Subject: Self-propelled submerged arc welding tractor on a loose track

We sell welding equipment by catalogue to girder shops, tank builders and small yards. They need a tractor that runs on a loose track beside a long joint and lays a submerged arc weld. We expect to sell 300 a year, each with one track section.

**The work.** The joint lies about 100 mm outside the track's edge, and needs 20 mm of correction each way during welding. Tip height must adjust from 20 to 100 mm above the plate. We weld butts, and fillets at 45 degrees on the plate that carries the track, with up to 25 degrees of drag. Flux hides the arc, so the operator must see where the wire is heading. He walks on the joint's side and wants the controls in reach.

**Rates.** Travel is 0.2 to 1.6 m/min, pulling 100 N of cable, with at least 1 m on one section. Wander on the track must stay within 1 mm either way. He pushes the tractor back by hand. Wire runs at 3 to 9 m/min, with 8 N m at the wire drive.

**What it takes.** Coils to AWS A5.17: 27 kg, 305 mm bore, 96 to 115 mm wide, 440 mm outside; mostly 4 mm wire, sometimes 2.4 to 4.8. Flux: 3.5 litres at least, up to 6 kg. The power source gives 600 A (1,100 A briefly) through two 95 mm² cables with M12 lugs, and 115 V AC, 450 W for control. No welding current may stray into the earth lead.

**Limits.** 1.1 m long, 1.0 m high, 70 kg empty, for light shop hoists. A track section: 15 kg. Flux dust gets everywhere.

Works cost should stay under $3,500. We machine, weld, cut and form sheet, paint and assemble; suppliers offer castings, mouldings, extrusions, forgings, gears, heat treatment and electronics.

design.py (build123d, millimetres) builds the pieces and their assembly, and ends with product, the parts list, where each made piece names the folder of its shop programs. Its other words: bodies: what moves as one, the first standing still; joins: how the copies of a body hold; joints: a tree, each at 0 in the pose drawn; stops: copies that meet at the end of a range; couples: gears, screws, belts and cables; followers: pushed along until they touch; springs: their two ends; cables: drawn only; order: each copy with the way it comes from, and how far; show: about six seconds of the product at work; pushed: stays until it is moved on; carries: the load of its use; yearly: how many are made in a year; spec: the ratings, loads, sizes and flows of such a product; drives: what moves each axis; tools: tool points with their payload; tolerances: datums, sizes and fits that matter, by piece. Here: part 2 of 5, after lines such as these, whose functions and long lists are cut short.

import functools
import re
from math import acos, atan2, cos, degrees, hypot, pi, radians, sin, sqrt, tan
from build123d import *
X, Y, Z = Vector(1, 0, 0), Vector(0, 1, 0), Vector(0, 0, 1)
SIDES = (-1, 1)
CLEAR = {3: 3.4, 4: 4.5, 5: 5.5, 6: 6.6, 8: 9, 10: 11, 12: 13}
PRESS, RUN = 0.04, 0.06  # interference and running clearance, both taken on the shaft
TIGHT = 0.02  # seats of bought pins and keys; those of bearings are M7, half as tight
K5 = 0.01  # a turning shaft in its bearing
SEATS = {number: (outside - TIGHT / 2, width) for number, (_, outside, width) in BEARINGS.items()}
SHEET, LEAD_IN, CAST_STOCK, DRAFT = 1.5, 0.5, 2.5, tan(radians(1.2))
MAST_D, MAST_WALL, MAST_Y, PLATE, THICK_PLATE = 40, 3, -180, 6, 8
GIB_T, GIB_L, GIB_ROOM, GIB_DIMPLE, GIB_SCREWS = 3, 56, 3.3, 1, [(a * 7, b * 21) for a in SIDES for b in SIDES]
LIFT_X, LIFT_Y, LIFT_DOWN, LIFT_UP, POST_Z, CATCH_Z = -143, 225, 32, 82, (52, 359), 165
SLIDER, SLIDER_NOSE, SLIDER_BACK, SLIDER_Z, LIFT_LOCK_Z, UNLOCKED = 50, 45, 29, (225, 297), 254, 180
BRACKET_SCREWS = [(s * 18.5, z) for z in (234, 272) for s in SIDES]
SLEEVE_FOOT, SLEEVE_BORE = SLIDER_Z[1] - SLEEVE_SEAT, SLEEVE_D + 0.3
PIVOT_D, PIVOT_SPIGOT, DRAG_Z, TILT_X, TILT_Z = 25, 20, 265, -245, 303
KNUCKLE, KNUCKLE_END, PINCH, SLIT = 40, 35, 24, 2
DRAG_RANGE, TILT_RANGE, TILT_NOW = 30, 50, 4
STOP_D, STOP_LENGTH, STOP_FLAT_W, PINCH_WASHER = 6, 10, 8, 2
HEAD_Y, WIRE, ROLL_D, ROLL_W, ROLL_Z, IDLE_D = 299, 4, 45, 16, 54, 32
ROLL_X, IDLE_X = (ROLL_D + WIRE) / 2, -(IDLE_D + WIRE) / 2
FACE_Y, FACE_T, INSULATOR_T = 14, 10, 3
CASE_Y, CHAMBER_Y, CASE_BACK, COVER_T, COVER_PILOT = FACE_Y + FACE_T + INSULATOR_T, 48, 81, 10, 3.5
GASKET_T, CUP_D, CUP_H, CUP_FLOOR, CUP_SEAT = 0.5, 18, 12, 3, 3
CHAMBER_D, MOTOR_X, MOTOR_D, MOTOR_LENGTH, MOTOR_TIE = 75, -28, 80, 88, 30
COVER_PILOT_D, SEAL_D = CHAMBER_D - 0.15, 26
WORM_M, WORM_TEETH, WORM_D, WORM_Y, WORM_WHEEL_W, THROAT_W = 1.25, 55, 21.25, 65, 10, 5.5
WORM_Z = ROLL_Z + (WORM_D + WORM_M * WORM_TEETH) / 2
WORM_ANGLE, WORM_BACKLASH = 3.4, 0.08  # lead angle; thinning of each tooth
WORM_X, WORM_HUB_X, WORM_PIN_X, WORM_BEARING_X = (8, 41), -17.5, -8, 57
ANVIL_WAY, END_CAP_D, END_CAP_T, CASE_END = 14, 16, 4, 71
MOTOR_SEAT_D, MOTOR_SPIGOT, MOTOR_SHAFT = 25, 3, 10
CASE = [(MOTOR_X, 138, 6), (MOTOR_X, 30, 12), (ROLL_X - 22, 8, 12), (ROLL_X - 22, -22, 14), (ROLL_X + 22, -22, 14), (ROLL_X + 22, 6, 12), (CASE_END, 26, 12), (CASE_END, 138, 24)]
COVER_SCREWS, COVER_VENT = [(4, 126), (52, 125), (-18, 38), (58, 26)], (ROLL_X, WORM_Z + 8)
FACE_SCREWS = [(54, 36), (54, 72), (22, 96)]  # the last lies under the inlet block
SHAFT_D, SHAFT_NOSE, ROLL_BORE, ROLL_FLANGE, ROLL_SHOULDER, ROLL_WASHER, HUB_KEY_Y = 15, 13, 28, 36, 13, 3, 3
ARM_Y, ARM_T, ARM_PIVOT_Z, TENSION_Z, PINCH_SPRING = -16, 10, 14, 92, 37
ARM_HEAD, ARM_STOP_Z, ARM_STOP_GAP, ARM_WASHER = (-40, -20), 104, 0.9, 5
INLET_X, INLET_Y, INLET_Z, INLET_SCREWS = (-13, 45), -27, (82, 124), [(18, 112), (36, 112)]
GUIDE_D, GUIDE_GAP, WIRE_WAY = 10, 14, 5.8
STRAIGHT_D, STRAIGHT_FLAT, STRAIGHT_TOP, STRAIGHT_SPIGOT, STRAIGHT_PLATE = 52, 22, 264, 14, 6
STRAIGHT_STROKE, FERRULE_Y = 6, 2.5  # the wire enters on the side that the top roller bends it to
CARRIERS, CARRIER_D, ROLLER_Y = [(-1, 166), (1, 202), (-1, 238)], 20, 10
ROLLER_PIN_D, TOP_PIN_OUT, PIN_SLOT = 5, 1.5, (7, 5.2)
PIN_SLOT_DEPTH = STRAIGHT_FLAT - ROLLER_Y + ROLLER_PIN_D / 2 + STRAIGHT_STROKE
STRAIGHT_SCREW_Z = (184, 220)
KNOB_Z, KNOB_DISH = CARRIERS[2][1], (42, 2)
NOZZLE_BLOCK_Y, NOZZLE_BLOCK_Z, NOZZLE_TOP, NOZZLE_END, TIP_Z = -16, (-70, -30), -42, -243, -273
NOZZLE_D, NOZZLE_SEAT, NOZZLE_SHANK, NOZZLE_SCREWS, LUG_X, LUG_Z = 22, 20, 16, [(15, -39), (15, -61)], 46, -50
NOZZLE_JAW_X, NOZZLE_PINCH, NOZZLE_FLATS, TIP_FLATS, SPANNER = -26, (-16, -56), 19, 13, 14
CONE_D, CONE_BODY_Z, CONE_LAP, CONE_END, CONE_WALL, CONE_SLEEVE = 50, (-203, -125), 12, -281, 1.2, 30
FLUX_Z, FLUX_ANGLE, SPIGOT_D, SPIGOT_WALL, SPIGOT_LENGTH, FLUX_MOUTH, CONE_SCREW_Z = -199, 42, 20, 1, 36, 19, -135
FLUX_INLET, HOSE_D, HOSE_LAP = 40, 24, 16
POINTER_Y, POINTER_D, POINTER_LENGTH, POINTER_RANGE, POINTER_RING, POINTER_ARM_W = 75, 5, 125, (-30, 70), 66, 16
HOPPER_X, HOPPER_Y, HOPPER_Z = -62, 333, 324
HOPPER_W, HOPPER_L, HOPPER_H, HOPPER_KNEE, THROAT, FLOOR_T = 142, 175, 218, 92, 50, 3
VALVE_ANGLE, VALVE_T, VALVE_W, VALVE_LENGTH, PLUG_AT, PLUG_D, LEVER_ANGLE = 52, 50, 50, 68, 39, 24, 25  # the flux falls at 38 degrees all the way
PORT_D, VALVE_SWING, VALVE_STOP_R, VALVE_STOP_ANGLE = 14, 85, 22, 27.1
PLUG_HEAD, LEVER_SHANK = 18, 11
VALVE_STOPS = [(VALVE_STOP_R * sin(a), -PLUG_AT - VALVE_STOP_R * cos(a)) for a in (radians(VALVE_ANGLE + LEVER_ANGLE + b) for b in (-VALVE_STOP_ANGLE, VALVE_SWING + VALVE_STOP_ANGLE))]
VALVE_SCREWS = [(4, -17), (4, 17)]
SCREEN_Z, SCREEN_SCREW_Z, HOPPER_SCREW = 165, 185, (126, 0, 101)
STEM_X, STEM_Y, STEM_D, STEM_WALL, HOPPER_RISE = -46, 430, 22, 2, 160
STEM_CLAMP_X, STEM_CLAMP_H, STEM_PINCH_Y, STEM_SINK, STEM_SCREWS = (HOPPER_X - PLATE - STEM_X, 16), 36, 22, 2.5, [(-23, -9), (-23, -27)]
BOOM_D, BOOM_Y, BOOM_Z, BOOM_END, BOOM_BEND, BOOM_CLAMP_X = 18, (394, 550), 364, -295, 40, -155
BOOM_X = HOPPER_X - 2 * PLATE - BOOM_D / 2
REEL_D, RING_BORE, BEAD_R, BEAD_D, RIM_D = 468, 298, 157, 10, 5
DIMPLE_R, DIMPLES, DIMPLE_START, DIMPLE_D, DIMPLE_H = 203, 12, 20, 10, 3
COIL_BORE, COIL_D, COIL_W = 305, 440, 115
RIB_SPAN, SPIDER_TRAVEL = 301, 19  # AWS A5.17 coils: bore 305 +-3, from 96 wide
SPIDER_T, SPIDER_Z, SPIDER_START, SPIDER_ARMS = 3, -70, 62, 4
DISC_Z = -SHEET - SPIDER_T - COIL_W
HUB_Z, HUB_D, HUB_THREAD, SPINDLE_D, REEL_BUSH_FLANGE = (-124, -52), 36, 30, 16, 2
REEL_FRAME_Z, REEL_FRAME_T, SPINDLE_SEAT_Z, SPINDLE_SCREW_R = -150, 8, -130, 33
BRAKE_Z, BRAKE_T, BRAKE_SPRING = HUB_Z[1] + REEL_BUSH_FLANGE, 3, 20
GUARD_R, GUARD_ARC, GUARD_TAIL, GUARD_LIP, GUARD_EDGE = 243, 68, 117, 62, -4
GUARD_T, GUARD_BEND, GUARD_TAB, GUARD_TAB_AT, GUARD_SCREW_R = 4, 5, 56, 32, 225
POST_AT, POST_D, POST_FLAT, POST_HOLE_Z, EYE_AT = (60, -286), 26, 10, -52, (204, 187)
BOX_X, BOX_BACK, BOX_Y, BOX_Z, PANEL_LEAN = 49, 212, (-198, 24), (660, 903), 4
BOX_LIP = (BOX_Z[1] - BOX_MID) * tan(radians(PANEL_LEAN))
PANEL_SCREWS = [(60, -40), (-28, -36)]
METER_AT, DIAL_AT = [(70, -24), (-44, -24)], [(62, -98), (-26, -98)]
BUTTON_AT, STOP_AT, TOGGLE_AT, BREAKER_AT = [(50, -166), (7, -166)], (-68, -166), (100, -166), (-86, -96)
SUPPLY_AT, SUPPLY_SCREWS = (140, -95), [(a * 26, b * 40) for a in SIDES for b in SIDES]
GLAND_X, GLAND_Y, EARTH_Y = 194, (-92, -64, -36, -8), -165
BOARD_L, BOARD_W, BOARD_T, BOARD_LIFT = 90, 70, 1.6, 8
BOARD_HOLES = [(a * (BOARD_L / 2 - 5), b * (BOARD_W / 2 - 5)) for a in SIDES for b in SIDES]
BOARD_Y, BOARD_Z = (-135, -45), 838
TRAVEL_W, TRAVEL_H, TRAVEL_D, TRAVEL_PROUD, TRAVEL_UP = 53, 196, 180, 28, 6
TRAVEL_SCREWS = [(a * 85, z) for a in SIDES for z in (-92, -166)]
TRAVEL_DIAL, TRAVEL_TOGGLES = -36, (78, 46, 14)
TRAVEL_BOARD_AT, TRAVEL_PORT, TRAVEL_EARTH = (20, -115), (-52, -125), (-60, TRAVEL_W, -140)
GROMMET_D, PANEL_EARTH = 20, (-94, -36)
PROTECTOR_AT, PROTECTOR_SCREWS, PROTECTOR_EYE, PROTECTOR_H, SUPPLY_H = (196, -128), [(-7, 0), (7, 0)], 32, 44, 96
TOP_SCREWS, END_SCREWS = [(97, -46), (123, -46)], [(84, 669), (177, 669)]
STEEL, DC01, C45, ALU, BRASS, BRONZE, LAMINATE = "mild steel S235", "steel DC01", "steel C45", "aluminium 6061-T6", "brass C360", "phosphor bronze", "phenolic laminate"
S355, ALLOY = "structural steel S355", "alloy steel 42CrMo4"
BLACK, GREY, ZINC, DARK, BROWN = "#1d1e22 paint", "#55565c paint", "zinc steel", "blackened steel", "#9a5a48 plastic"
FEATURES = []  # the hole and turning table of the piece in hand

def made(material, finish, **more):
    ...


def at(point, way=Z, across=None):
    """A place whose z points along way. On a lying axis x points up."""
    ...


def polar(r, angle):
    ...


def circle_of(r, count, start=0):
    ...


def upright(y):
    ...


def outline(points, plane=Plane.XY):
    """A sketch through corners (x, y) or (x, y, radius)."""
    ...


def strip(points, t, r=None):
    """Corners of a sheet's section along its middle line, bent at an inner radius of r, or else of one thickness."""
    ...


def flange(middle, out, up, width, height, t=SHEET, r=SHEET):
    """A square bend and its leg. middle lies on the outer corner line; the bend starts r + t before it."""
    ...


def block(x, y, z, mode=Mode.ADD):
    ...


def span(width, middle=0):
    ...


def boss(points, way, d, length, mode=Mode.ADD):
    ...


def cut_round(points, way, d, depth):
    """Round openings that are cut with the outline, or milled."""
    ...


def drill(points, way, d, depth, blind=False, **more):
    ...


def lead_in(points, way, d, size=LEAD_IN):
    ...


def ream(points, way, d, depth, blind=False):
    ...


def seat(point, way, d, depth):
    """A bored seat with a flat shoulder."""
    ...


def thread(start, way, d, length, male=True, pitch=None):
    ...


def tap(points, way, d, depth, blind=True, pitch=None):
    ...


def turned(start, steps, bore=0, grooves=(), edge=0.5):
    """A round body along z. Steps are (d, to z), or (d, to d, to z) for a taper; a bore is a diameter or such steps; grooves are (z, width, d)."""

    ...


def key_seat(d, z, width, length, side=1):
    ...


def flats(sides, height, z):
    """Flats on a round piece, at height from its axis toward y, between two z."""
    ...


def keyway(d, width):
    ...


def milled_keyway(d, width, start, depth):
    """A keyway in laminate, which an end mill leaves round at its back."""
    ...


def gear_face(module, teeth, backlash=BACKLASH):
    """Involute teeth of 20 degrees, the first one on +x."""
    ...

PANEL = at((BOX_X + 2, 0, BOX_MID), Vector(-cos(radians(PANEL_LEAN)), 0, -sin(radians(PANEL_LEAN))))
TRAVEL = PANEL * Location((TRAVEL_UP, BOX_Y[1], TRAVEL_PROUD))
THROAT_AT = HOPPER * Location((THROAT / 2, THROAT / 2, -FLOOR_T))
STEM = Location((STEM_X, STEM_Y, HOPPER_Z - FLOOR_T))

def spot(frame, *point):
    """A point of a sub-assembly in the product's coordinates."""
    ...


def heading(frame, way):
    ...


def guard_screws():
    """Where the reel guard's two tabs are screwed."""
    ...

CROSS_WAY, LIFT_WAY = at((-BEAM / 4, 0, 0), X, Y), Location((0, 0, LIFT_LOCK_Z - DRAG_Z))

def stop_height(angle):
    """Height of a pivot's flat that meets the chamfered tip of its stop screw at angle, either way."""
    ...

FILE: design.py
@made(ALU, BLACK)
def make_knuckle():  # for a fillet at track level it is hung downward, which lowers the head by 76
    rise = TILT_Z - DRAG_Z
    with BuildPart() as p:
        block(span(KNUCKLE), span(KNUCKLE), (-KNUCKLE_END, rise + KNUCKLE_END))
        ream([(KNUCKLE / 2, 0, 0)], -X, PIVOT_D, KNUCKLE)
        ream([(0, KNUCKLE / 2, rise)], -Y, PIVOT_D, KNUCKLE)
        block(span(KNUCKLE), span(SLIT), (-KNUCKLE_END, 0), Mode.SUBTRACT)
        block(span(SLIT), span(KNUCKLE), (rise, rise + KNUCKLE_END), Mode.SUBTRACT)
        for way, z in ((Y, -PINCH), (X, rise + PINCH)):
            drill([Z * z - way * (KNUCKLE / 2)], way, CLEAR[8], (KNUCKLE - SLIT) / 2)
            tap([Z * z + way * (KNUCKLE / 2)], -way, 8, (KNUCKLE - SLIT) / 2, False)
        for way, z in ((Y, 0), (-X, rise)):  # stop screws
            tap([Z * z + way * (KNUCKLE / 2)], -way, STOP_D, (KNUCKLE - PIVOT_D) / 2 + 1, False)
    return p.part


@made(ALU, "aluminium")
def make_pivot_cap():
    with BuildPart() as p:
        turned(0, [(42, 48), (54, 60), (22, 62)], edge=1.5)
        tap([(0, 0, 0)], Z, 12, 21)
    return p.part


TRUNNION_Y = LIFT_Y - HEAD_Y - KNUCKLE / 2 - 0.2
TRUNNION_D, TRUNNION_PIN_Y = 28, CASE_Y + 20


@made(C45, ZINC)
def make_trunnion():
    shoulder = LIFT_Y - HEAD_Y + KNUCKLE / 2
    with BuildPart() as p:
        turned(TRUNNION_Y, [(PIVOT_D - RUN, shoulder), (TRUNNION_D, CASE_Y), (PIVOT_SPIGOT + PRESS, CASE_Y + 36)])
        tap([(0, 0, TRUNNION_Y)], Z, 6, 13)
        flats([-1], stop_height(TILT_RANGE), span(STOP_FLAT_W, LIFT_Y - HEAD_Y))
        drill([(0, -PIVOT_SPIGOT / 2 - 0.1, TRUNNION_PIN_Y)], Y, 6, PIVOT_SPIGOT + 0.2)
    return p.part


# ---- Feed gearbox

WORM_ROOM = [(-12, WORM_Z - 15, 9), (56, WORM_Z - 15, 9), (56, WORM_Z + 15, 9), (-12, WORM_Z + 15, 9)]


def case_casting(front, back):
    """The outside as it leaves the sand: drafted toward its front, with stock on the motor's pad."""
    ends = [outline([(x - CAST_STOCK * (x == MOTOR_X), *rest) for x, *rest in CASE], upright(y)).wire() for y in (front, back)]
    add(Solid.make_loft([wire.offset_2d(DRAFT * (CASE_BACK + CAST_STOCK + 1 - y)) for wire, y in zip(ends, (front, back))], ruled=True))


@made("aluminium A356", "#96948c paint")
def make_gear_case():
    with BuildPart() as p:
        case_casting(CASE_Y, CASE_BACK)
        split(bisect_by=Plane.YZ.offset(MOTOR_X))
        extrude(outline(WORM_ROOM, upright(CHAMBER_Y)), CASE_BACK, Y, mode=Mode.SUBTRACT)
        seat((ROLL_X, CASE_BACK, ROLL_Z), -Y, CHAMBER_D, CASE_BACK - CHAMBER_Y)
        seat((ROLL_X, CHAMBER_Y, ROLL_Z), -Y, *SEATS[6002])
        seat((ROLL_X, CASE_Y, ROLL_Z), Y, SEAL_D, CHAMBER_Y - CASE_Y)  # 15 x 26 lip seal
        ream([(ROLL_X, CASE_Y, 0)], Y, PIVOT_SPIGOT, 39, True)
        drill([(ROLL_X - 23, TRUNNION_PIN_Y, 0)], X, 6, 47)
        for d, to, fit in ((MOTOR_SEAT_D, WORM_PIN_X, True), (SEATS[608][0], WORM_BEARING_X + 7, True), (18, WORM_BEARING_X + 8.5, False)):  # the shoulder behind the 608 takes the thrust of feeding
            drill([(MOTOR_X, WORM_Y, WORM_Z)], X, d, to - MOTOR_X, flat=True, fit=fit)
        lead_in([(MOTOR_X, WORM_Y, WORM_Z)], X, MOTOR_SEAT_D)
        far_end = [(CASE_END + 1, WORM_Y, WORM_Z)]
        drill(far_end, -X, ANVIL_WAY, 8)  # an anvil backs the 608's inner ring through it while the worm goes in
        drill(far_end, -X, END_CAP_D, END_CAP_T + 1, flat=True, fit=True)  # 16 x 4 end cap
        lead_in(far_end, -X, END_CAP_D, LEAD_IN + 1)
        tap([(MOTOR_X, WORM_Y, WORM_Z + s * MOTOR_TIE) for s in SIDES], X, 5, 10)
        tap([(x, CASE_BACK, z) for x, z in COVER_SCREWS], -Y, 5, 12)
        drill([(x, CASE_Y, z) for x, z in FACE_SCREWS], Y, 10, CUP_SEAT, flat=True)  # the screw sleeves dowel the faceplate
        tap([(x, CASE_Y, z) for x, z in FACE_SCREWS], Y, 6, 14)
    return p.part


@made(ALU, "#96948c paint")
def make_case_cover():
    with BuildPart() as p:
        extrude(outline(CASE, upright(0)), COVER_T, Y)
        boss([(ROLL_X, 0, ROLL_Z)], -Y, COVER_PILOT_D, COVER_PILOT)
        seat((ROLL_X, -COVER_PILOT, ROLL_Z), Y, *SEATS[6002])
        cut_round([(ROLL_X, -COVER_PILOT, ROLL_Z)], Y, SEAL_D, 10)
        drill([(x, 0, z) for x, z in COVER_SCREWS], Y, CLEAR[5], COVER_T)
        tap([(COVER_VENT[0], COVER_T, COVER_VENT[1])], -Y, 6, COVER_T, False)
    return p.part


@made("card", "#6d7a5c plastic")
def make_cover_gasket():  # oil-proof jointing paper; the case is filled a third with fluid gear grease
    with BuildPart() as p:
        extrude(outline(CASE, upright(0)), GASKET_T, Y)
        with BuildSketch(upright(0)) as opening:
            add(outline(WORM_ROOM))
            with Locations((ROLL_X, ROLL_Z)):
                Circle(CHAMBER_D / 2 + 0.25)
            fillet(opening.vertices().sort_by_distance((ROLL_X, WORM_ROOM[0][1], 0))[:2], 1)
        extrude(opening.sketch, GASKET_T, Y, mode=Mode.SUBTRACT)
        cut_round([(x, 0, z) for x, z in COVER_SCREWS], Y, CLEAR[5], GASKET_T)
    return p.part


WORM_LEAD, WORM_ROOT = pi * WORM_M, WORM_D / 2 - 1.25 * WORM_M
WORM_GAP = WORM_LEAD / 2 - 2.5 * WORM_M * tan(radians(20)) + WORM_BACKLASH  # at the root


@made(ALLOY, "steel")
def make_worm():  # one right-hand start; its hardened flanks are polished instead of ground
    first, rise, crest = ROLL_X - 5 * WORM_LEAD, 2.25 * WORM_M + 0.2, WORM_D + 2 * WORM_M
    wide = WORM_GAP / 2 + rise * tan(radians(20))
    with BuildPart() as p:
        turned(WORM_HUB_X, [(17.5, WORM_X[0]), (17.5, crest, WORM_X[0] + 5), (crest, WORM_X[1] - 5), (crest, 17.5, WORM_X[1]), (12, WORM_BEARING_X), (8 + K5 / 2, WORM_BEARING_X + 7)])
        gap = outline([(WORM_ROOT, first - WORM_GAP / 2), (WORM_ROOT + rise, first - wide), (WORM_ROOT + rise, first + wide), (WORM_ROOT, first + WORM_GAP / 2)], Plane.XZ)
        turn = sweep(gap, Edge.make_helix(WORM_LEAD, WORM_LEAD, WORM_ROOT, (0, 0, first)), is_frenet=True, mode=Mode.PRIVATE)
        for k in range(10):
            with Locations((0, 0, k * WORM_LEAD)):
                add(turn, mode=Mode.SUBTRACT)
        ream([(0, 0, WORM_HUB_X)], Z, MOTOR_SHAFT, 2 - WORM_HUB_X, True)
        drill([(0, -9, WORM_PIN_X)], Y, 3, 18)
        tap([(0, 0, WORM_BEARING_X + 7)], -Z, 4, 8)  # a screw through the hollow anvil draws the journal home, so that no ball carries the force
    return p.part


def wheel_section(z):
    """The worm wheel's teeth at z from their middle: turned by the lead angle, and as much thicker as the worm falls away there."""
    fall = WORM_D / 2 - sqrt((WORM_D / 2) ** 2 - min(abs(z), THROAT_W / 2) ** 2)
    twist = degrees(z * tan(radians(WORM_ANGLE)) / (WORM_M * WORM_TEETH / 2))
    return Location((0, 0, z), (0, 0, twist)) * gear_face(WORM_M, WORM_TEETH, WORM_BACKLASH - 2 * fall * tan(radians(20))).outer_wire()


@made(BRONZE, "bronze")
def make_worm_wheel():  # its flanks are throated to the worm and bear along lines, at 240 to 320 MPa under the rated torque
    half, throat = WORM_WHEEL_W / 2, THROAT_W / 2
    with BuildPart() as p:
        turned(-half, [(WORM_M * (WORM_TEETH + 2), half), (30, half + 6)], SHAFT_D, edge=0)
        block(span(100), span(100), (-half, half), Mode.SUBTRACT)
        first, *rest = [Solid.make_loft([wheel_section(z) for z in levels]) for levels in ((-half, -throat), (-throat, 0, throat), (throat, half))]
        add(first.fuse(*rest, glue=True))
        cut_round([(0, 0, -half)], Z, SHAFT_D, WORM_WHEEL_W)
        keyway(SHAFT_D, 5)
    return p.part


WHEEL_Y = WORM_Y - WORM_WHEEL_W / 2
WHEEL_KEY_Y = WHEEL_Y + 8.5


@made(ALLOY, "steel")
def make_feed_shaft():  # of heat-treated bar, as it carries the roll overhung
    with BuildPart() as p:
        turned(-24, [(10, 0.5 - ROLL_W / 2), (SHAFT_NOSE - RUN, ROLL_SHOULDER), (SHAFT_D + K5, CHAMBER_Y), (20, WHEEL_Y), (SHAFT_D + K5, CASE_BACK + 5.5)], grooves=[(-12.5, 2.5, 7.8)])
        thread((0, 0, -24), Z, 10, 11.5)
        key_seat(SHAFT_NOSE, HUB_KEY_Y, 5, 18)
        key_seat(SHAFT_D, WHEEL_KEY_Y, 5, 14)
    return p.part


@made(LAMINATE, "#a89f86 plastic")
def make_face_insulator():  # stands out beyond gear case and faceplate, so that no chip bridges them
    with BuildPart() as p:
        lobe = [(ROLL_X + 29, 2, 6), (ROLL_X + 29, -30, 18), (ROLL_X - 29, -30, 18), (ROLL_X - 29, 3, 6)]
        extrude(outline([(MOTOR_X + 1, 148, 4), (78, 148, 28), (78, 18, 12), *lobe, (-37, 26, 12), (-37, 72, 6), (MOTOR_X + 1, 80, 6)], upright(0)), INSULATOR_T, Y)
        cut_round([(ROLL_X, 0, ROLL_Z)], Y, SHAFT_D + 1, INSULATOR_T)
        cut_round([(ROLL_X, 0, 0)], Y, TRUNNION_D + 1, INSULATOR_T)
        cut_round([(x, 0, z) for x, z in FACE_SCREWS], Y, 10, INSULATOR_T)
    return p.part


@made(ALU, "#a59c84 paint")
def make_faceplate():  # live with the electrode
    with BuildPart() as p:
        low = NOZZLE_BLOCK_Z[0]
        neck = [(-46, 8, 10), (-46, -18, 10), (-25, -34, 10), (-25, low, 6), (25, low, 6), (25, -30, 4), (4, -14, 10), (4, 21, 12)]
        extrude(outline(neck + [(66, 21, 6), (66, INLET_Z[1] - 1, 10), (-16, INLET_Z[1] - 1, 6), (-16, 64, 8), (-30, 50, 8), (-30, 30, 10)], upright(0)), FACE_T, Y)
        cut_round([(ROLL_X, 0, ROLL_Z)], Y, 28, FACE_T)
        drill([(x, 0, z) for x, z in FACE_SCREWS], Y, 10, FACE_T)
        tap([(x, 0, z) for x, z in INLET_SCREWS + NOZZLE_SCREWS], Y, 6, FACE_T, False)
        tap([(IDLE_X, 0, ARM_PIVOT_Z)], Y, 8, FACE_T, False)
    return p.part


@made(LAMINATE, BROWN)
def make_screw_sleeve():  # shrouds an earthed screw from its head to the gear case
    with BuildPart() as p:
        turned(0.5 - FACE_T - INSULATOR_T - CUP_SEAT, [(9.9, 0), (CUP_D, CUP_H)], [(6.4, CUP_FLOOR), (13, CUP_H)], edge=0.3)
    return p.part


@made(LAMINATE, BROWN)
def make_roll_sleeve():  # insulates the live roll from its shaft; a steel key on each side bears on it with under 50 MPa at the rated torque
    with BuildPart() as p:
        turned(-ROLL_W / 2, [(ROLL_BORE - RUN, ROLL_W / 2), (ROLL_FLANGE, ROLL_SHOULDER)], SHAFT_NOSE, edge=0.3)
        milled_keyway(SHAFT_NOSE, 5, -ROLL_W / 2, ROLL_W / 2 + ROLL_SHOULDER + 0.5)
        key_seat(ROLL_BORE, 0, 5, 14, -1)
    return p.part


@made(LAMINATE, BROWN)
def make_roll_washer():  # insulates the roll nut
    with BuildPart() as p:
        turned(0, [(ROLL_FLANGE, ROLL_WASHER)], 10.2, edge=0.3)
    return p.part


@made(LAMINATE, BROWN)
def make_fibre_washer():  # lines the reel brake
    with BuildPart() as p:
        turned(0, [(26, BRAKE_T)], 12.4, edge=0.3)
    return p.part


ROLL_GROOVE = 2.5


@made("tool steel O1", "steel")
def make_drive_roll():  # takes wire of 2.4 to 4.8; the groove is knurled
    with BuildPart() as p:
        turned(-ROLL_W / 2, [(ROLL_D + 2, ROLL_W / 2)], ROLL_BORE)
        Torus(ROLL_D / 2 + ROLL_GROOVE, ROLL_GROOVE, mode=Mode.SUBTRACT)
        keyway(ROLL_BORE, 5)
    return p.part


@made("tool steel O1", "steel")
def make_idle_roll():  # bored for two 608 bearings
    with BuildPart() as p:
        turned(-7, [(IDLE_D, 7)], SEATS[608][0])
    return p.part


@made(ALLOY, "steel")
def make_idle_pin():
    with BuildPart() as p:
        turned(ARM_Y - ARM_T / 2, [(7 + PRESS, ARM_Y + ARM_T / 2), (8, 7), (12, 10)], edge=0.3)
    return p.part


@made(STEEL, "brass")
def make_idle_arm():  # yellow zinc plated; 0.7 of end play on its pivot takes up the tolerance of the plate
    with BuildPart() as p:
        head = [(ARM_HEAD[1], 80, 6), (ARM_HEAD[1], ARM_STOP_Z + 8, 2), (ARM_HEAD[0], ARM_STOP_Z + 8, 2), (ARM_HEAD[0], 78, 6)]
        extrude(outline([(IDLE_X - 11, -20, 6), (IDLE_X + 11, -20, 6), (IDLE_X + 11, 66, 6), *head, (IDLE_X - 11, 64, 6)], upright(-ARM_T / 2)), ARM_T, Y)
        ream([(IDLE_X, -ARM_T / 2, ARM_PIVOT_Z)], Y, 10, ARM_T)
        ream([(IDLE_X, -ARM_T / 2, ROLL_Z)], Y, 7, ARM_T)
        tap([(ARM_HEAD[1], 0, z) for z in (TENSION_Z, ARM_STOP_Z)], -X, 6, ARM_HEAD[1] - ARM_HEAD[0], False)  # the stop screw holds the empty rolls 0.4 under the wire, or jacks them open
    return p.part


def coil_spring(outer, wire, length):
    with BuildPart() as p:
        with BuildSketch():
            Circle(outer / 2)
            Circle(outer / 2 - wire, mode=Mode.SUBTRACT)
        extrude(amount=length)
    FEATURES.append(dict(wire=wire, outer_d=outer, fitted=length))
    return p.part


@made("spring steel", "brass")
def make_pinch_spring():  # 460 N, which the arm doubles on the wire
    return coil_spring(19, 3.5, PINCH_SPRING)


GUIDE_SET_Z, SPIGOT_SET_Z = 104, INLET_Z[1] - STRAIGHT_SPIGOT / 2


@made(ALU, "#b5b2a6 paint")
def make_inlet_block():
    with BuildPart() as p:
        block(INLET_X, (INLET_Y, FACE_Y), INLET_Z)
        drill([(0, 0, INLET_Z[1])], -Z, GUIDE_D, INLET_Z[1] - INLET_Z[0])
        drill([(0, 0, INLET_Z[1])], -Z, 18, STRAIGHT_SPIGOT + 0.5, flat=True)
        drill([(INLET_X[1], ARM_Y, TENSION_Z - 0.8)], -X, 12.5, INLET_X[1] - INLET_X[0])  # lets the arm close on 1.6 mm
        drill([(FACE_SCREWS[2][0], FACE_Y, FACE_SCREWS[2][1])], -Y, CUP_D + 1, CUP_H + 5, flat=True)
        drill([(x, INLET_Y, z) for x, z in INLET_SCREWS], Y, CLEAR[6], FACE_Y - INLET_Y)
        tap([(0, INLET_Y, GUIDE_SET_Z)], Y, 6, -INLET_Y - 4, False)
        tap([(0, INLET_Y, SPIGOT_SET_Z)], Y, 6, -INLET_Y - 8, False)
    return p.part


def wire_guide(length):
    with BuildPart() as p:
        turned(0, [(8, GUIDE_D - 0.25, 8), (GUIDE_D - 0.25, length)], [(WIRE_WAY, length - 1.3), (WIRE_WAY, WIRE_WAY + 2.6, length)], edge=0.3)
    return p.part


@made("tool steel O1", DARK)
def make_ingoing_guide():
    return wire_guide(INLET_Z[1] - STRAIGHT_SPIGOT - ROLL_Z - GUIDE_GAP)


@made("tool steel O1", DARK)
def make_outgoing_guide():
    return wire_guide(ROLL_Z - GUIDE_GAP - NOZZLE_TOP)


# ---- Straightener

PLATE_Z = (154, STRAIGHT_TOP - 4)


def pin_slot():  # the top roller's pin runs in it, which keeps the carrier from turning and ends its stroke
    with BuildSketch(upright(-STRAIGHT_FLAT)) as s:
        with Locations((CARRIER_D / 2, KNOB_Z)):
            SlotOverall(*PIN_SLOT)
    return s.sketch


@made(ALU, "#3d403f paint")
def make_straightener_body():
    with BuildPart() as p:
        turned(INLET_Z[1] - STRAIGHT_SPIGOT, [(17.9, INLET_Z[1]), (STRAIGHT_D, STRAIGHT_TOP)])
        for s in SIDES:
            block(span(STRAIGHT_D), sorted((s * STRAIGHT_FLAT, s * STRAIGHT_D)), (INLET_Z[1], STRAIGHT_TOP), Mode.SUBTRACT)
            tap([(0, s * STRAIGHT_FLAT, z) for z in STRAIGHT_SCREW_Z], Y * -s, 5, 10)
        for y, z, way, d in ((0, INLET_Z[1] - STRAIGHT_SPIGOT, Z, 9), (FERRULE_Y, STRAIGHT_TOP, -Z, 10.2)):
            drill([(0, y, z)], way, d, abs(CARRIERS[1][1] - z))
        tap([(0, FERRULE_Y, STRAIGHT_TOP)], -Z, 12, 19, False)
        for s, z in CARRIERS:
            ream([(0, s * STRAIGHT_FLAT, z)], Y * -s, CARRIER_D + 0.1 * (z == KNOB_Z), 2 * STRAIGHT_FLAT)  # the top carrier slides; the wire pushes it back
        extrude(pin_slot(), PIN_SLOT_DEPTH, Y, mode=Mode.SUBTRACT)
    return p.part


@made(STEEL, DARK)
def make_straightener_plate():
    with BuildPart() as p:
        extrude(outline([(PLATE_Z[0], -13, 4), (PLATE_Z[1], -13, 4), (PLATE_Z[1], 13, 4), (PLATE_Z[0], 13, 4)]), STRAIGHT_PLATE, Z)
        drill([(z, 0, 0) for z in STRAIGHT_SCREW_Z], Z, CLEAR[5], STRAIGHT_PLATE)
        tap([(KNOB_Z, 0, 0)], Z, 8, STRAIGHT_PLATE, False)
    return p.part


CARRIER_SLOT, CARRIER_FORK = 5.4, ROLLER_Y + 8.5


@made(BRASS, "brass")
def make_roller_carrier():  # forked for a 625 bearing; the prongs keep the wire on it
    with BuildPart() as p:
        turned(-1, [(CARRIER_D + PRESS, STRAIGHT_FLAT)])
        block(span(2 * CARRIER_D), span(CARRIER_SLOT), (-1, CARRIER_FORK), Mode.SUBTRACT)
        ream([(0, -CARRIER_D / 2 - 0.1, ROLLER_Y)], Y, ROLLER_PIN_D - TIGHT, CARRIER_D + 0.2)
    return p.part


@made(C45, ZINC)
def make_straightener_knob():
    with BuildPart() as p:
        turned(0, [(8, 17), (18, 19), (54, 29.5)], grooves=[(14.5, 2.5, 6.2)], edge=0.8)
        cut_round([(0, 0, 29.5)], -Z, *KNOB_DISH)
        thread((0, 0, 0), Z, 8, 14.5)
    return p.part


FERRULE, CONDUIT_D = 16, 17


def ferrule(stub):
    """An end socket of the wire conduit, a push fit; the wire's pull keeps the conduit seated."""
    with BuildPart() as p:
        turned(-stub, [(12, 0), (22, FERRULE)], [(7, 4), (CONDUIT_D, FERRULE)], grooves=[(-3, 3, 9.5)])
        thread((0, 0, -stub), Z, 12, stub - 3)
    return p.part


@made(BRASS, "nickel")
def make_ferrule():
    return ferrule(15)


@made(BRASS, "nickel")
def make_post_ferrule():
    return ferrule(POST_D + 1)


# ---- Nozzle and flux cone

OUTGOING_SET_Z = -36


@made(BRASS, "brass")
def make_nozzle_block():  # a slit clamp, which passes the current all round the nozzle's shank
    with BuildPart() as p:
        block((NOZZLE_JAW_X, LUG_X), (NOZZLE_BLOCK_Y, FACE_Y), NOZZLE_BLOCK_Z)
        drill([(0, 0, NOZZLE_BLOCK_Z[0])], Z, GUIDE_D, NOZZLE_BLOCK_Z[1] - NOZZLE_BLOCK_Z[0])
        drill([(0, 0, NOZZLE_BLOCK_Z[0])], Z, NOZZLE_SHANK, NOZZLE_TOP - NOZZLE_BLOCK_Z[0] + 0.3, flat=True, fit=True)
        block((NOZZLE_JAW_X, 0), span(SLIT), NOZZLE_BLOCK_Z, Mode.SUBTRACT)
        drill([(x, NOZZLE_BLOCK_Y, z) for x, z in NOZZLE_SCREWS], Y, CLEAR[6], FACE_Y - NOZZLE_BLOCK_Y)
        tap([(0, NOZZLE_BLOCK_Y, OUTGOING_SET_Z)], Y, 6, 12, False)
        drill([(NOZZLE_PINCH[0], NOZZLE_BLOCK_Y, NOZZLE_PINCH[1])], Y, CLEAR[8], -NOZZLE_BLOCK_Y - SLIT / 2)
        tap([(NOZZLE_PINCH[0], FACE_Y, NOZZLE_PINCH[1])], -Y, 8, FACE_Y - SLIT / 2, False)
        tap([(LUG_X, -1, LUG_Z)], -X, 12, 17)
    return p.part


@made("copper", "copper")
def make_nozzle():
    with BuildPart() as p:
        turned(NOZZLE_END, [(NOZZLE_D, CONE_BODY_Z[1] - 20), (NOZZLE_SEAT, CONE_BODY_Z[1] + 8), (NOZZLE_SEAT - 0.4, NOZZLE_BLOCK_Z[0]), (NOZZLE_SHANK - 0.04, NOZZLE_TOP)], 8.5)
        flats(SIDES, NOZZLE_FLATS / 2, (NOZZLE_END - 2, NOZZLE_END + SPANNER))
        tap([(0, 0, NOZZLE_END)], Z, 10, 16, False)
    return p.part


@made("copper", "copper")
def make_contact_tip():  # for 4 mm wire
    with BuildPart() as p:
        turned(TIP_Z - NOZZLE_END, [(8, 15, -12), (15, 0), (10, 13)], [(WIRE + 0.3, 11.6), (WIRE + 0.3, WIRE + 3.1, 13)], grooves=[(0, 2.5, 7.8)], edge=0.3)
        thread((0, 0, 13), -Z, 10, 10.5)
        flats(SIDES, TIP_FLATS / 2, (-19, 1))
    return p.part


@made(LAMINATE, BROWN)
def make_cone_insulator():  # stands on the nozzle's shoulder, which carries the cone when it is hot
    with BuildPart() as p:
        turned(-20, [(CONE_SLEEVE - 0.1, 0), (38, 6)], NOZZLE_SEAT - 0.08)
    return p.part


FLUX_WAY = Vector(cos(radians(FLUX_ANGLE)), 0, sin(radians(FLUX_ANGLE)))


@made(BRASS, "nickel")
def make_cone_body():  # turns on the nozzle, so that its inlet looks uphill when the head is tilted
    low, top = CONE_BODY_Z
    with BuildPart() as p:
        turned(low, [(CONE_D - 0.1, low + CONE_LAP), (CONE_D + 2, top)], [(42, top - 20), (CONE_SLEEVE, top)])
        drill([Z * FLUX_Z + FLUX_WAY * 44], -FLUX_WAY, SPIGOT_D + 0.1, 30)
        tap([(0, -CONE_D / 2 - 1, CONE_SCREW_Z)], Y, 6, 11.5, False)
    return p.part


CONE_RADIUS = 3
CONE_INSIDE = [(9.5, CONE_WALL), (12, CONE_WALL, CONE_RADIUS), (18, 18, CONE_RADIUS), (CONE_D / 2, CONE_BODY_Z[0] - CONE_END - 2, CONE_RADIUS), (CONE_D / 2, CONE_BODY_Z[0] + CONE_LAP - CONE_END - 0.3)]


@made("stainless steel 304", "stainless steel")
def make_flux_cone():
    with BuildPart() as p:
        outside = [(r + CONE_WALL, *rest) for r, *rest in CONE_INSIDE[:1:-1]] + [(12.8, 0, CONE_RADIUS + CONE_WALL), (CONE_INSIDE[0][0], 0)]
        revolve(outline(CONE_INSIDE + outside, Plane.XZ), Axis.Z)
    return p.part


def bent_rod(points, d, r, wall=0):
    """Rod or tube along corners in the XY plane."""
    with BuildPart() as p:
        with BuildLine() as path:
            FilletPolyline(*points, radius=r)
        with BuildSketch(Plane(points[0], z_dir=Vector(points[1]) - Vector(points[0]))):
            Circle(d / 2)
            if wall:
                Circle(d / 2 - wall, mode=Mode.SUBTRACT)
        sweep(path=path.line)
    FEATURES.append(dict(path=points, d=d, r=r, tube=wall))
    return p.part


@made("stainless steel 304", "stainless steel")
def make_seam_pointer():  # runs ahead of the flux in the wire's own line, and is set just above the joint
    with BuildPart() as p:
        turned(0, [(1, POINTER_D, 8), (POINTER_D, POINTER_LENGTH)])
    return p.part


POINTER_SEAT = CONE_D + 2 * CONE_WALL


@made(STEEL, DARK)
def make_pointer_arm():
    half = POINTER_ARM_W / 2
    with BuildPart() as p:
        with BuildSketch() as flat:
            Circle(POINTER_RING / 2)
            with Locations((0, POINTER_Y / 2)):
                SlotCenterToCenter(POINTER_Y, POINTER_ARM_W, rotation=90)
            fillet(flat.vertices().filter_by_position(Axis.Y, half, POINTER_RING / 2), 8)
            Circle(POINTER_SEAT / 2 + 0.2, mode=Mode.SUBTRACT)
        extrude(amount=THICK_PLATE)
        drill([(0, POINTER_Y, 0)], Z, POINTER_D + 0.1, THICK_PLATE)
        tap([(-half, POINTER_Y, THICK_PLATE / 2)], X, 4, half - 1, False)
        tap([(0, -POINTER_RING / 2, THICK_PLATE / 2)], Y, 4, 7, False)
    return p.part


@made("brass C260", "brass")
def make_hose_spigot():  # a hose of 19 bore is stretched over it
    with BuildPart() as p:
        with BuildSketch():
            Circle(SPIGOT_D / 2)
            Circle(SPIGOT_D / 2 - SPIGOT_WALL, mode=Mode.SUBTRACT)
        extrude(amount=SPIGOT_LENGTH)
    return p.part


@made("brass C260", "brass")
def make_flux_inlet():  # mitred, so that it passes the cone body's wall all round
    with BuildPart() as p:
        ring(SPIGOT_D - 2 * SPIGOT_WALL, SPIGOT_D, SPIGOT_D + FLUX_INLET, -SPIGOT_D)
        split(bisect_by=Plane((0, 0, 0), z_dir=Z.rotate(Axis.Y, -FLUX_ANGLE)))
    return p.part


# ---- Hopper, about its upright corner at the floor; TIG welded


def hopper_slope(width):
    """Middle line of a sloping wall, whose inner face runs from the throat to the knee."""
    inner = [Vector(THROAT, 0), Vector(width - SHEET, HOPPER_KNEE), Vector(width - SHEET, HOPPER_H)]
    way = (inner[1] - inner[0]).normalized()
    out = way.cross(Z)
    return [inner[0] + way * (SHEET * way.X / way.Y) + out * (SHEET / 2), inner[1] + (out + X) * (SHEET / 2 / (1 + out.X)), inner[2] + X * (SHEET / 2)]


def hopper_gable(start, width):
    return [(start, 0), (THROAT, 0), (width - SHEET, HOPPER_KNEE, 2), (width - SHEET, HOPPER_H), (start, HOPPER_H)]


@made(DC01, BLACK)
def make_hopper_corner():
    with BuildPart() as p:
        extrude(outline(hopper_gable(2 * SHEET, HOPPER_W), upright(0)), SHEET, Y)
        flange((0, 0, HOPPER_H / 2), -X, Y, HOPPER_H, 4 * SHEET)
        extrude(outline(hopper_gable(2 * SHEET, HOPPER_L), Plane.YZ), SHEET, X)
        cut_round([(0, HOPPER_L / 2, SCREEN_SCREW_Z)], X, CLEAR[4], SHEET)
        cut_round([HOPPER_SCREW], Y, 3.2, SHEET)
    return p.part


def hopper_wall(plane, width, across, other):
    """A wall with a knee, tapered to meet its neighbour along their inner edges."""
    extrude(outline(strip(hopper_slope(width), SHEET), plane), other - 2 * SHEET, across)
    foot, knee = plane.x_dir * THROAT + across * THROAT, plane.x_dir * (width - SHEET) + across * (other - SHEET) + Z * HOPPER_KNEE
    extrude(Face(Wire.make_polygon([foot, knee, knee + across, foot + across * other])), 2 * SHEET, both=True, mode=Mode.SUBTRACT)


@made(DC01, BLACK)
def make_hopper_side():
    with BuildPart() as p:
        hopper_wall(upright(SHEET), HOPPER_W, Y, HOPPER_L)
        cut_round([(HOPPER_W, HOPPER_L / 2, SCREEN_SCREW_Z)], -X, CLEAR[4], SHEET)
    return p.part


@made(DC01, BLACK)
def make_hopper_front():
    with BuildPart() as p:
        hopper_wall(Plane.YZ.offset(SHEET), HOPPER_L, X, HOPPER_W)
    return p.part


@made(STEEL, BLACK)
def make_hopper_floor():
    with BuildPart() as p:
        near, far, stem = -THROAT / 2, THROAT / 2 + 4, STEM.position - THROAT_AT.position
        tab = [(2 * stem.X - near, far, 6), (2 * stem.X - near, stem.Y + 16, 10), (near, stem.Y + 16, 10)]
        extrude(outline([(near, near), (far, near), (far, far), *tab]), FLOOR_T, Z)
        cut_round([stem], Z, STEM_D + 0.3, FLOOR_T)
        cut_round([(0, 0, 0)], Z, 20, FLOOR_T)
        cut_round([(*q, 0) for q in VALVE_SCREWS], Z, CLEAR[5], FLOOR_T)
    return p.part


STEM_MITRE = degrees(atan2(HOPPER_KNEE, HOPPER_L - SHEET - THROAT))
STEM_TOP = FLOOR_T + (STEM_Y - HOPPER_Y - THROAT) * tan(radians(STEM_MITRE)) - SHEET / cos(radians(STEM_MITRE))
STEM_PIN_Z = -STEM_CLAMP_H - HOPPER_RISE - 2

@made(STEEL, BLACK)
def make_hopper_stem():  # for a far tilt the hopper is raised on it, and the flux still falls at 38 degrees or more
    with BuildPart() as p:
        ring(STEM_D - 2 * STEM_WALL, STEM_D, STEM_TOP + STEM_D - STEM_PIN_Z, STEM_PIN_Z - 6)
        split(bisect_by=Plane((0, 0, STEM_TOP), z_dir=Z.rotate(Axis.X, STEM_MITRE)), keep=Keep.BOTTOM)
        drill([(STEM_D / 2, 0, STEM_PIN_Z)], -X, 4, STEM_D)
    return p.part


@made(LAMINATE, "#26221f plastic")
def make_hopper_clamp():  # also insulates the hopper, which the live straightener can be tilted against
    (back, front), middle = STEM_CLAMP_X, -STEM_CLAMP_H / 2
    with BuildPart() as p:
        block(STEM_CLAMP_X, span(66), (-STEM_CLAMP_H, 0))
        ream([(0, 0, 0)], -Z, STEM_D + 0.1, STEM_CLAMP_H)
        block(span(SLIT), (0, 33), (-STEM_CLAMP_H, 0), Mode.SUBTRACT)
        drill([(back, STEM_PINCH_Y, middle)], X, CLEAR[6], -back - SLIT / 2)
        drill([(back, STEM_PINCH_Y, middle)], X, 13, STEM_SINK, flat=True)  # takes the hub of the knob, which faces the operator
        tap([(front, STEM_PINCH_Y, middle)], -X, 6, front - SLIT / 2, False)
        tap([(back, *q) for q in STEM_SCREWS], X, 6, 16)
    return p.part


@made(S355, BLACK)
def make_hopper_bracket():  # passes under the valve and under the tilted head
    x, wall, tab = SLIDER_BACK + PLATE / 2, HOPPER_X - LIFT_X - 1.5 * PLATE, 28
    low, waist, post = 200 - DRAG_Z, 250 - DRAG_Z, (BOOM_Y[0] - LIFT_Y, STEM_Y + 10 - LIFT_Y)
    with BuildPart() as p:
        extrude(outline(strip([(x, -tab), (x, 48), (wall, 90), (wall, post[1])], PLATE, 9), Plane.XY.offset(low)), waist - low, Z)
        block(span(PLATE, x), (-tab, tab), (waist, SLEEVE_FOOT + 2 - DRAG_Z))
        block(span(PLATE, wall), post, (waist, BOOM_Z + 14 - DRAG_Z))
        drill([(SLIDER_BACK, y, z - DRAG_Z) for y, z in BRACKET_SCREWS], X, CLEAR[6], PLATE)
        drill([spot(LIFT_WAY, SLIDER_BACK, *q) for q in [(0, 0), *GIB_SCREWS]], X, CLEAR[6], PLATE)  # pass the lift lock, and a key to the gib screws
        cut_round([(wall - PLATE / 2, STEM_Y - LIFT_Y + y, STEM.position.Z - DRAG_Z + z) for y, z in STEM_SCREWS], X, CLEAR[6], PLATE)
    return p.part


@made(DC01, ZINC)
def make_flux_screen():  # holds back slag
    width, length = HOPPER_W - 2 * SHEET, HOPPER_L - 6
    with BuildPart() as p:
        with BuildSketch():
            Rectangle(width - 4 * SHEET, length)
            with GridLocations(58, 10, 2, 16):
                SlotOverall(52, 4, mode=Mode.SUBTRACT)
        extrude(amount=SHEET)
        for s in SIDES:
            flange((s * width / 2, 0, 0), X * s, Z, length, 30)
        cut_round([(-width / 2, 0, SCREEN_SCREW_Z - SCREEN_Z)], X, 3.2, width)
    return p.part


@made(ALU, BLACK)
def make_valve_body():
    mitre, down = VALVE_T / 2 * tan(radians(VALVE_ANGLE)), Rot(0, -VALVE_ANGLE, 0)
    with BuildPart() as p:
        extrude(outline([(-VALVE_T / 2, -VALVE_LENGTH), (VALVE_T / 2, -VALVE_LENGTH), (VALVE_T / 2, mitre), (-VALVE_T / 2, -mitre)], upright(-VALVE_W / 2)), VALVE_W, Y)
        drill([(0, 0, -VALVE_LENGTH)], Z, 16, VALVE_LENGTH + 11)
        drill([(0, 0, -VALVE_LENGTH)], Z, SPIGOT_D + 0.1, 12, flat=True)
        ream([(0, -VALVE_W / 2, -PLUG_AT)], Y, PLUG_D, VALVE_W)
        ream([(x, -VALVE_W / 2, z) for x, z in VALVE_STOPS], Y, 8 - TIGHT, 12, True)
        tap([spot(down, *q, 0) for q in VALVE_SCREWS], heading(down, -Z), 5, 9)
    return p.part


@made(BRASS, "brass")
def make_valve_plug():
    with BuildPart() as p:
        turned(-PLUG_HEAD, [(30, 0), (PLUG_D - RUN, VALVE_W + 0.2)], grooves=[(5, 2.7, 20.6)])  # the O-ring holds the setting
        tap([(0, 0, VALVE_W + 0.2)], -Z, 6, 11)
        port = Vector(*polar(1, VALVE_ANGLE + LEVER_ANGLE))
        drill([Z * (VALVE_W / 2) - port * (PLUG_D / 2)], port, PORT_D, PLUG_D)
        ream([(15, 0, -PLUG_HEAD / 2)], -X, LEVER_SHANK, 20, True)
    return p.part


@made(ALU, "#e8e6ea paint")
def make_valve_lever():
    with BuildPart() as p:
        turned(-18, [(LEVER_SHANK + PRESS, 0), (12, 115)], edge=0.8)
    return p.part


@made(STEEL, BLACK)
def make_accessory_boom():  # carries a lamp or a flux recovery nozzle over the seam
    return bent_rod([(0, BOOM_Y[0] - BOOM_Y[1]), (0, 0), (BOOM_END - BOOM_X, 0)], BOOM_D, BOOM_BEND, 2)


BOOM_BOLT_Y, BOOM_PINCH_Y, BOOM_SLIT_Y = -58, -22, -32


@made(STEEL, BLACK)
def make_boom_end():
    with BuildPart() as p:
        extrude(outline([(-70, -18, 3), (18, -18, 3), (18, 18, 3), (-70, 18, 3)], Plane.YZ), THICK_PLATE, -X)
        tap([(0, BOOM_BOLT_Y, 0)], -X, 8, THICK_PLATE, False)
    return p.part


@made(ALU, "#3b2e2b paint")
def make_boom_clamp():
    with BuildPart() as p:
        block(span(30), (-66, 16), span(40))
        ream([(-15, 0, 0)], X, BOOM_D + 0.1, 30)
        block(span(30), (BOOM_SLIT_Y, 16), span(SLIT), Mode.SUBTRACT)
        drill([(0, BOOM_PINCH_Y, 20)], -Z, CLEAR[8], 19)
        tap([(0, BOOM_PINCH_Y, -20)], Z, 8, 19, False)
        drill([(0, -52, 20)], -Z, 12, 40)
    return p.part


# ---- Reel


@made(LAMINATE, BROWN)
def make_spindle_insulator():
    with BuildPart() as p:
        turned(REEL_FRAME_Z - REEL_FRAME_T, [(43.6, REEL_FRAME_Z), (88, SPINDLE_SEAT_Z)], 20)
        tap([(*q, REEL_FRAME_Z) for q in circle_of(SPINDLE_SCREW_R, 4, 45)], Z, 8, SPINDLE_SEAT_Z - REEL_FRAME_Z, False)
    return p.part


@made(C45, ZINC)
def make_reel_spindle():
    root = REEL_FRAME_Z - REEL_FRAME_T + 1
    with BuildPart() as p:
        turned(root - 22, [(16, root), (19.94, SPINDLE_SEAT_Z), (34, HUB_Z[0] - REEL_BUSH_FLANGE), (SPINDLE_D - RUN, BRAKE_Z - 1), (12, -9)], grooves=[(root - 3.5, 3.5, 13.2)])
        thread((0, 0, root - 22), Z, 16, 18.5)
        thread((0, 0, -9), -Z, 12, 24)
    return p.part


@made(STEEL, BLACK)
def make_reel_hub():
    shoulder = SPIDER_Z - SPIDER_T - SPIDER_TRAVEL
    with BuildPart() as p:
        turned(HUB_Z[0], [(HUB_THREAD, DISC_Z), (HUB_D, shoulder), (HUB_THREAD, HUB_Z[1])], 20, grooves=[(shoulder, 3, 27.8)])
        thread((0, 0, HUB_Z[1]), -Z, HUB_THREAD, HUB_Z[1] - shoulder - 3, pitch=1.5)
    return p.part


@made(DC01, BLACK)
def make_reel_disc():
    with BuildPart() as p:
        with BuildSketch():
            Circle(REEL_D / 2)
            Circle(HUB_THREAD / 2 + 0.1, mode=Mode.SUBTRACT)
            with PolarLocations((COIL_BORE + COIL_D) / 4, 16):  # sight holes behind the coil
                Circle(28, mode=Mode.SUBTRACT)
        extrude(amount=-SHEET)
    return p.part


@made(STEEL, BLACK)
def make_reel_rib():  # seat for a coil of 305 bore
    rim = RIB_SPAN / 2
    with BuildPart() as p:
        extrude(outline([(HUB_D / 2, 0), (rim, 0), (rim, 70), (rim - 4, 80, 3), (rim - 18, 80, 3), (rim - 24, 25, 10), (HUB_D / 2, 25)], upright(-SPIDER_T / 2)), SPIDER_T, Y)
    return p.part


@made(DC01, BLACK)
def make_reel_ring():
    with BuildPart() as p:
        with BuildSketch():
            Circle(REEL_D / 2)
            Circle(RING_BORE / 2, mode=Mode.SUBTRACT)
        extrude(amount=-SHEET)
        for z, mode in ((0, Mode.ADD), (-SHEET, Mode.SUBTRACT)):
            with Locations((0, 0, z + DIMPLE_H / 2)), PolarLocations(DIMPLE_R, DIMPLES, DIMPLE_START):
                Cone(DIMPLE_D / 2 + DIMPLE_H, DIMPLE_D / 2, DIMPLE_H, mode=mode)
    return p.part


@made(STEEL, BLACK)
def make_ring_bead():
    with BuildPart() as p:
        Torus(BEAD_R, BEAD_D / 2)
        Torus(BEAD_R, BEAD_D / 2 - SHEET, mode=Mode.SUBTRACT)
    return p.part


@made(STEEL, BLACK)
def make_rim_wire():
    with BuildPart() as p:
        Torus((REEL_D - RIM_D) / 2, RIM_D / 2)
    return p.part


@made(STEEL, BLACK)
def make_reel_spider():
    low, high, knee, elbow = SPIDER_Z - SPIDER_T / 2, -SHEET - SPIDER_T / 2, 45, 146
    with BuildPart() as p:
        for x, y in circle_of(1, SPIDER_ARMS):
            plane = Plane((0, 0, 0), x_dir=(x, y, 0), z_dir=(y, -x, 0))
            extrude(outline(strip([(0, low), (knee, low), (elbow, high), (178, high)], SPIDER_T), plane), 15, both=True)
            slope = (plane.x_dir * (elbow - knee) + Z * (high - low)).normalized()
            cut_round([plane.x_dir * elbow + Z * high - slope * 28 - slope.cross(plane.z_dir) * SPIDER_T], slope.cross(plane.z_dir), 8, 2 * SPIDER_T)
        boss([(0, 0, SPIDER_Z)], -Z, 64, SPIDER_T)
        cut_round([(0, 0, SPIDER_Z)], -Z, HUB_THREAD + 0.4, SPIDER_T)
    return p.part


@made(STEEL, ZINC)
def make_spinner_nut():
    with BuildPart() as p:
        turned(0, [(56, 16)], edge=1.5)
        tap([(0, 0, 16)], -Z, HUB_THREAD, 16, False, 1.5)
        drill([(28, 0, 8)], -X, 10.1, 8.5, True)
    return p.part


@made(STEEL, ZINC)
def make_spinner_handle():  # it rises ahead of the spider's arms, over which it swings
    return bent_rod([(20.5, 0), (43, 0), (128, 66)], 10, 20)


@made("spring steel", ZINC)
def make_brake_spring():
    return coil_spring(23, 3, BRAKE_SPRING)


@made("aluminium 5052-H32", "#66666e paint")
def make_reel_guard():
    outer, far = GUARD_R + GUARD_T, REEL_FRAME_Z + GUARD_T + GUARD_BEND
    with BuildPart() as p:
        revolve(outline([(GUARD_R, far), (outer, far), (outer, GUARD_EDGE), (GUARD_R, GUARD_EDGE)], Plane.XZ), -Axis.Z, GUARD_ARC)
        for angle, length, tab in ((0, GUARD_TAIL, GUARD_TAIL - GUARD_TAB_AT), (-GUARD_ARC, -GUARD_LIP, -GUARD_TAB_AT)):
            out, along = X.rotate(Axis.Z, angle), Y.rotate(Axis.Z, angle)
            extrude(outline([(GUARD_R, 0), (outer, 0), (outer, length), (GUARD_R, length)], Plane((0, 0, far), x_dir=out)), GUARD_EDGE - far, Z)
            flange(out * outer + along * tab + Z * REEL_FRAME_Z, -Z, -out, GUARD_TAB, 33, GUARD_T, GUARD_BEND)
        cut_round([(*q, REEL_FRAME_Z) for q in guard_screws()], Z, 7, GUARD_T)
    return p.part


@made("acetal (POM)", "#dcd8b8 plastic")
def make_conduit_post():
    with BuildPart() as p:
        turned(REEL_FRAME_Z, [(POST_D, POST_HOLE_Z + 18)], edge=1)
        tap([(0, 0, REEL_FRAME_Z)], Z, 8, 24)
        drill([(POST_D / 2, 0, POST_HOLE_Z)], -X, 12.5, POST_D)
        for s in SIDES:
            drill([(s * POST_D / 2, 0, POST_HOLE_Z)], X * -s, 23, POST_D / 2 - POST_FLAT, flat=True)
    return p.part


# ---- Control boxes

BOX_INSIDE = (BOX_Y[0] + SHEET, BOX_Y[1] - SHEET)
BOARDS = [at((BOX_BACK - BOARD_LIFT, y, BOARD_Z), -X) for y in BOARD_Y] + [TRAVEL * at((TRAVEL_BOARD_AT[0], TRAVEL_W - BOARD_LIFT, TRAVEL_BOARD_AT[1]), -Y, X)]


@made(DC01, BLACK)
def make_box_wrapper():
    top, back, low = BOX_Z[1] - SHEET / 2, BOX_BACK - SHEET / 2, BOX_Z[0] + SHEET / 2
    with BuildPart() as p:
        extrude(outline(strip([(BOX_X - BOX_LIP, top), (back, top), (back, low), (BOX_X + BOX_LIP, low)], SHEET), upright(BOX_INSIDE[0])), BOX_INSIDE[1] - BOX_INSIDE[0], Y)
        cut_round([(SUPPLY_AT[0] + x, SUPPLY_AT[1] + y, BOX_Z[0]) for x, y in SUPPLY_SCREWS], Z, CLEAR[6], SHEET)
        cut_round([(GLAND_X, y, BOX_Z[0]) for y in GLAND_Y], Z, 16.2, SHEET)  # M16 glands
        cut_round([(GLAND_X, EARTH_Y, BOX_Z[0])], Z, CLEAR[6], SHEET)
        cut_round([(PROTECTOR_AT[0] + x, PROTECTOR_AT[1] + y, BOX_Z[0]) for x, y in PROTECTOR_SCREWS], Z, CLEAR[4], SHEET)
        cut_round([(*q, BOX_Z[1]) for q in TOP_SCREWS], -Z, 3.2, SHEET)
        cut_round([spot(board, *q, 0) for board in BOARDS[:2] for q in BOARD_HOLES], X, 4.2, BOARD_LIFT)  # clinch standoffs
    return p.part


def box_end():
    extrude(outline([(BOX_X - BOX_LIP, BOX_Z[1]), (BOX_X + BOX_LIP, BOX_Z[0]), (BOX_BACK, BOX_Z[0], 2 * SHEET), (BOX_BACK, BOX_Z[1], 2 * SHEET)], upright(0)), SHEET, Y)
    cut_round([spot(PANEL, x, 0, z) for x, z in PANEL_SCREWS], Y, CLEAR[4], SHEET)


def on_box_end(x, z):
    return spot(TRAVEL, x, -BOX_Y[1], z)


@made(DC01, BLACK)
def make_box_rear_end():
    with BuildPart() as p:
        box_end()
        cut_round([(x, 0, z) for x, z in END_SCREWS], Y, 3.2, SHEET)
    return p.part


@made(DC01, BLACK)
def make_box_front_end():
    with BuildPart() as p:
        box_end()
        cut_round([on_box_end(*q) for q in TRAVEL_SCREWS], Y, 5.4, SHEET)  # M4 clinch nuts
        cut_round([on_box_end(*TRAVEL_PORT)], Y, GROMMET_D, SHEET)
    return p.part


@made("aluminium 5052-H32", "#5a4448 paint")
def make_rating_plate():
    with BuildPart() as p:
        with BuildSketch():
            RectangleRounded(80, 82, 3)
        extrude(amount=1)
    return p.part


@made(DC01, "#b3b29e paint")
def make_control_panel():
    height = BOX_Z[1] - BOX_Z[0] - 2 * SHEET - 1
    with BuildPart() as p:
        block(span(height), (BOX_INSIDE[0] + 2 * SHEET, BOX_INSIDE[1] - 2 * SHEET), (-SHEET, 0))
        for s, y in zip(SIDES, BOX_INSIDE):
            flange((0, y, 0), Y * s, -Z, height - 24, 50)
        cut_round([(x, BOX_INSIDE[0], z) for x, z in PANEL_SCREWS], Y, 3.2, BOX_Y[1] - BOX_Y[0])
        cut_round([(PANEL_EARTH[0], BOX_INSIDE[0], PANEL_EARTH[1])], Y, 6, SHEET)  # M6 clinch stud
        for places, d in ((METER_AT, 56), (DIAL_AT, 10.2), ([*BUTTON_AT, STOP_AT], 16.2), ([TOGGLE_AT], 12.2), ([BREAKER_AT], 22.3)):
            cut_round([(*q, 0) for q in places], -Z, d, SHEET)
        cut_round([(x + s * 32, y + s * 28, 0) for x, y in METER_AT for s in SIDES], -Z, CLEAR[3], SHEET)
    return p.part


@made(DC01, BLACK)
def make_travel_case():
    depth = TRAVEL_D - 2 * SHEET - 0.6
    with BuildPart() as p:
        block(span(TRAVEL_H - 4 * SHEET), (0, SHEET), span(depth, -TRAVEL_D / 2))
        for s in SIDES:
            flange((s * TRAVEL_H / 2, 0, -TRAVEL_D / 2), X * s, Y, depth, TRAVEL_W - 2 * SHEET)
        cut_round([(x, 0, z) for x, z in TRAVEL_SCREWS], Y, CLEAR[4], SHEET)
        cut_round([(TRAVEL_PORT[0], 0, TRAVEL_PORT[1])], Y, GROMMET_D, SHEET)
        cut_round([(x - TRAVEL_UP, 0, z - TRAVEL_PROUD) for x, z in PANEL_SCREWS], Y, 11, SHEET)
    return p.part


@made(DC01, "#b3b29e paint")
def make_travel_panel():
    with BuildPart() as p:
        middle = TRAVEL_W - SHEET / 2
        extrude(outline(strip([(0.3, -SHEET / 2), (middle, -SHEET / 2), (middle, SHEET / 2 - TRAVEL_D), (0.3, SHEET / 2 - TRAVEL_D)], SHEET), Plane.YZ), TRAVEL_H / 2, both=True)
        cut_round([(x, TRAVEL_W, z) for x, z in TRAVEL_SCREWS], -Y, CLEAR[4], SHEET)
        cut_round([(TRAVEL_BOARD_AT[0] + x, TRAVEL_W, TRAVEL_BOARD_AT[1] + z) for x, z in BOARD_HOLES], -Y, 4.2, SHEET)  # clinch standoffs
        cut_round([TRAVEL_EARTH], -Y, CLEAR[6], SHEET)
        cut_round([(TRAVEL_DIAL, TRAVEL_W / 2, 0)], -Z, 10.2, SHEET)
        cut_round([(x, TRAVEL_W / 2, 0) for x in TRAVEL_TOGGLES], -Z, 12.2, SHEET)
    return p.part


def bare_board():
    with BuildPart() as p:
        block(span(BOARD_L), span(BOARD_W), (0, BOARD_T))
        cut_round([(*q, 0) for q in BOARD_HOLES], Z, 3.2, BOARD_T)
    return p.part


@made("FR4", "green plastic")
def make_speed_board():
    return bare_board()


@made("FR4", "green plastic")
def make_travel_board():  # the same circuit, with the travel motor's shunt and fuse
    return bare_board()


@made("FR4", "green plastic")
def make_logic_board():
    return bare_board()


# ---- Bought units

TRAVEL_MOTOR = "DC worm gear motor 90 V 40 W, 2500 rpm, 225:1, 11 rpm, 10 N m, shaft 12 mm with key, with thermal cut-out"
FEED_MOTOR = "permanent magnet DC motor 90 V 120 W, 4000 rpm, 0.29 N m, 80 x 88, shaft 10 mm with end float, with thermal cut-out"
DETENT = "ball plunger M8 x 16, slot, steel, 15 to 30 N"
POTENTIOMETER = "potentiometer 10k 2 W, M10 bush, with skirted knob 44"
METER = "moving coil panel meter 76 x 88, 50 mV movement, scaled 1200 A or 60 V"
SHUNT = "current shunt 1200 A 50 mV on an insulating base, M12 terminals"
TRAVEL_SOCKET, FEED_SOCKET = at((61, -135, 18.5), X), at((*polar(42, 130), 44), Vector(*polar(1, 130)))
MOTOR_PLUG = 28


def socket(place):
    way = heading(place, Z)
    boss([place.position - way * 4], way, 16, 12)
    thread(place.position, way, 16, 8, pitch=1)
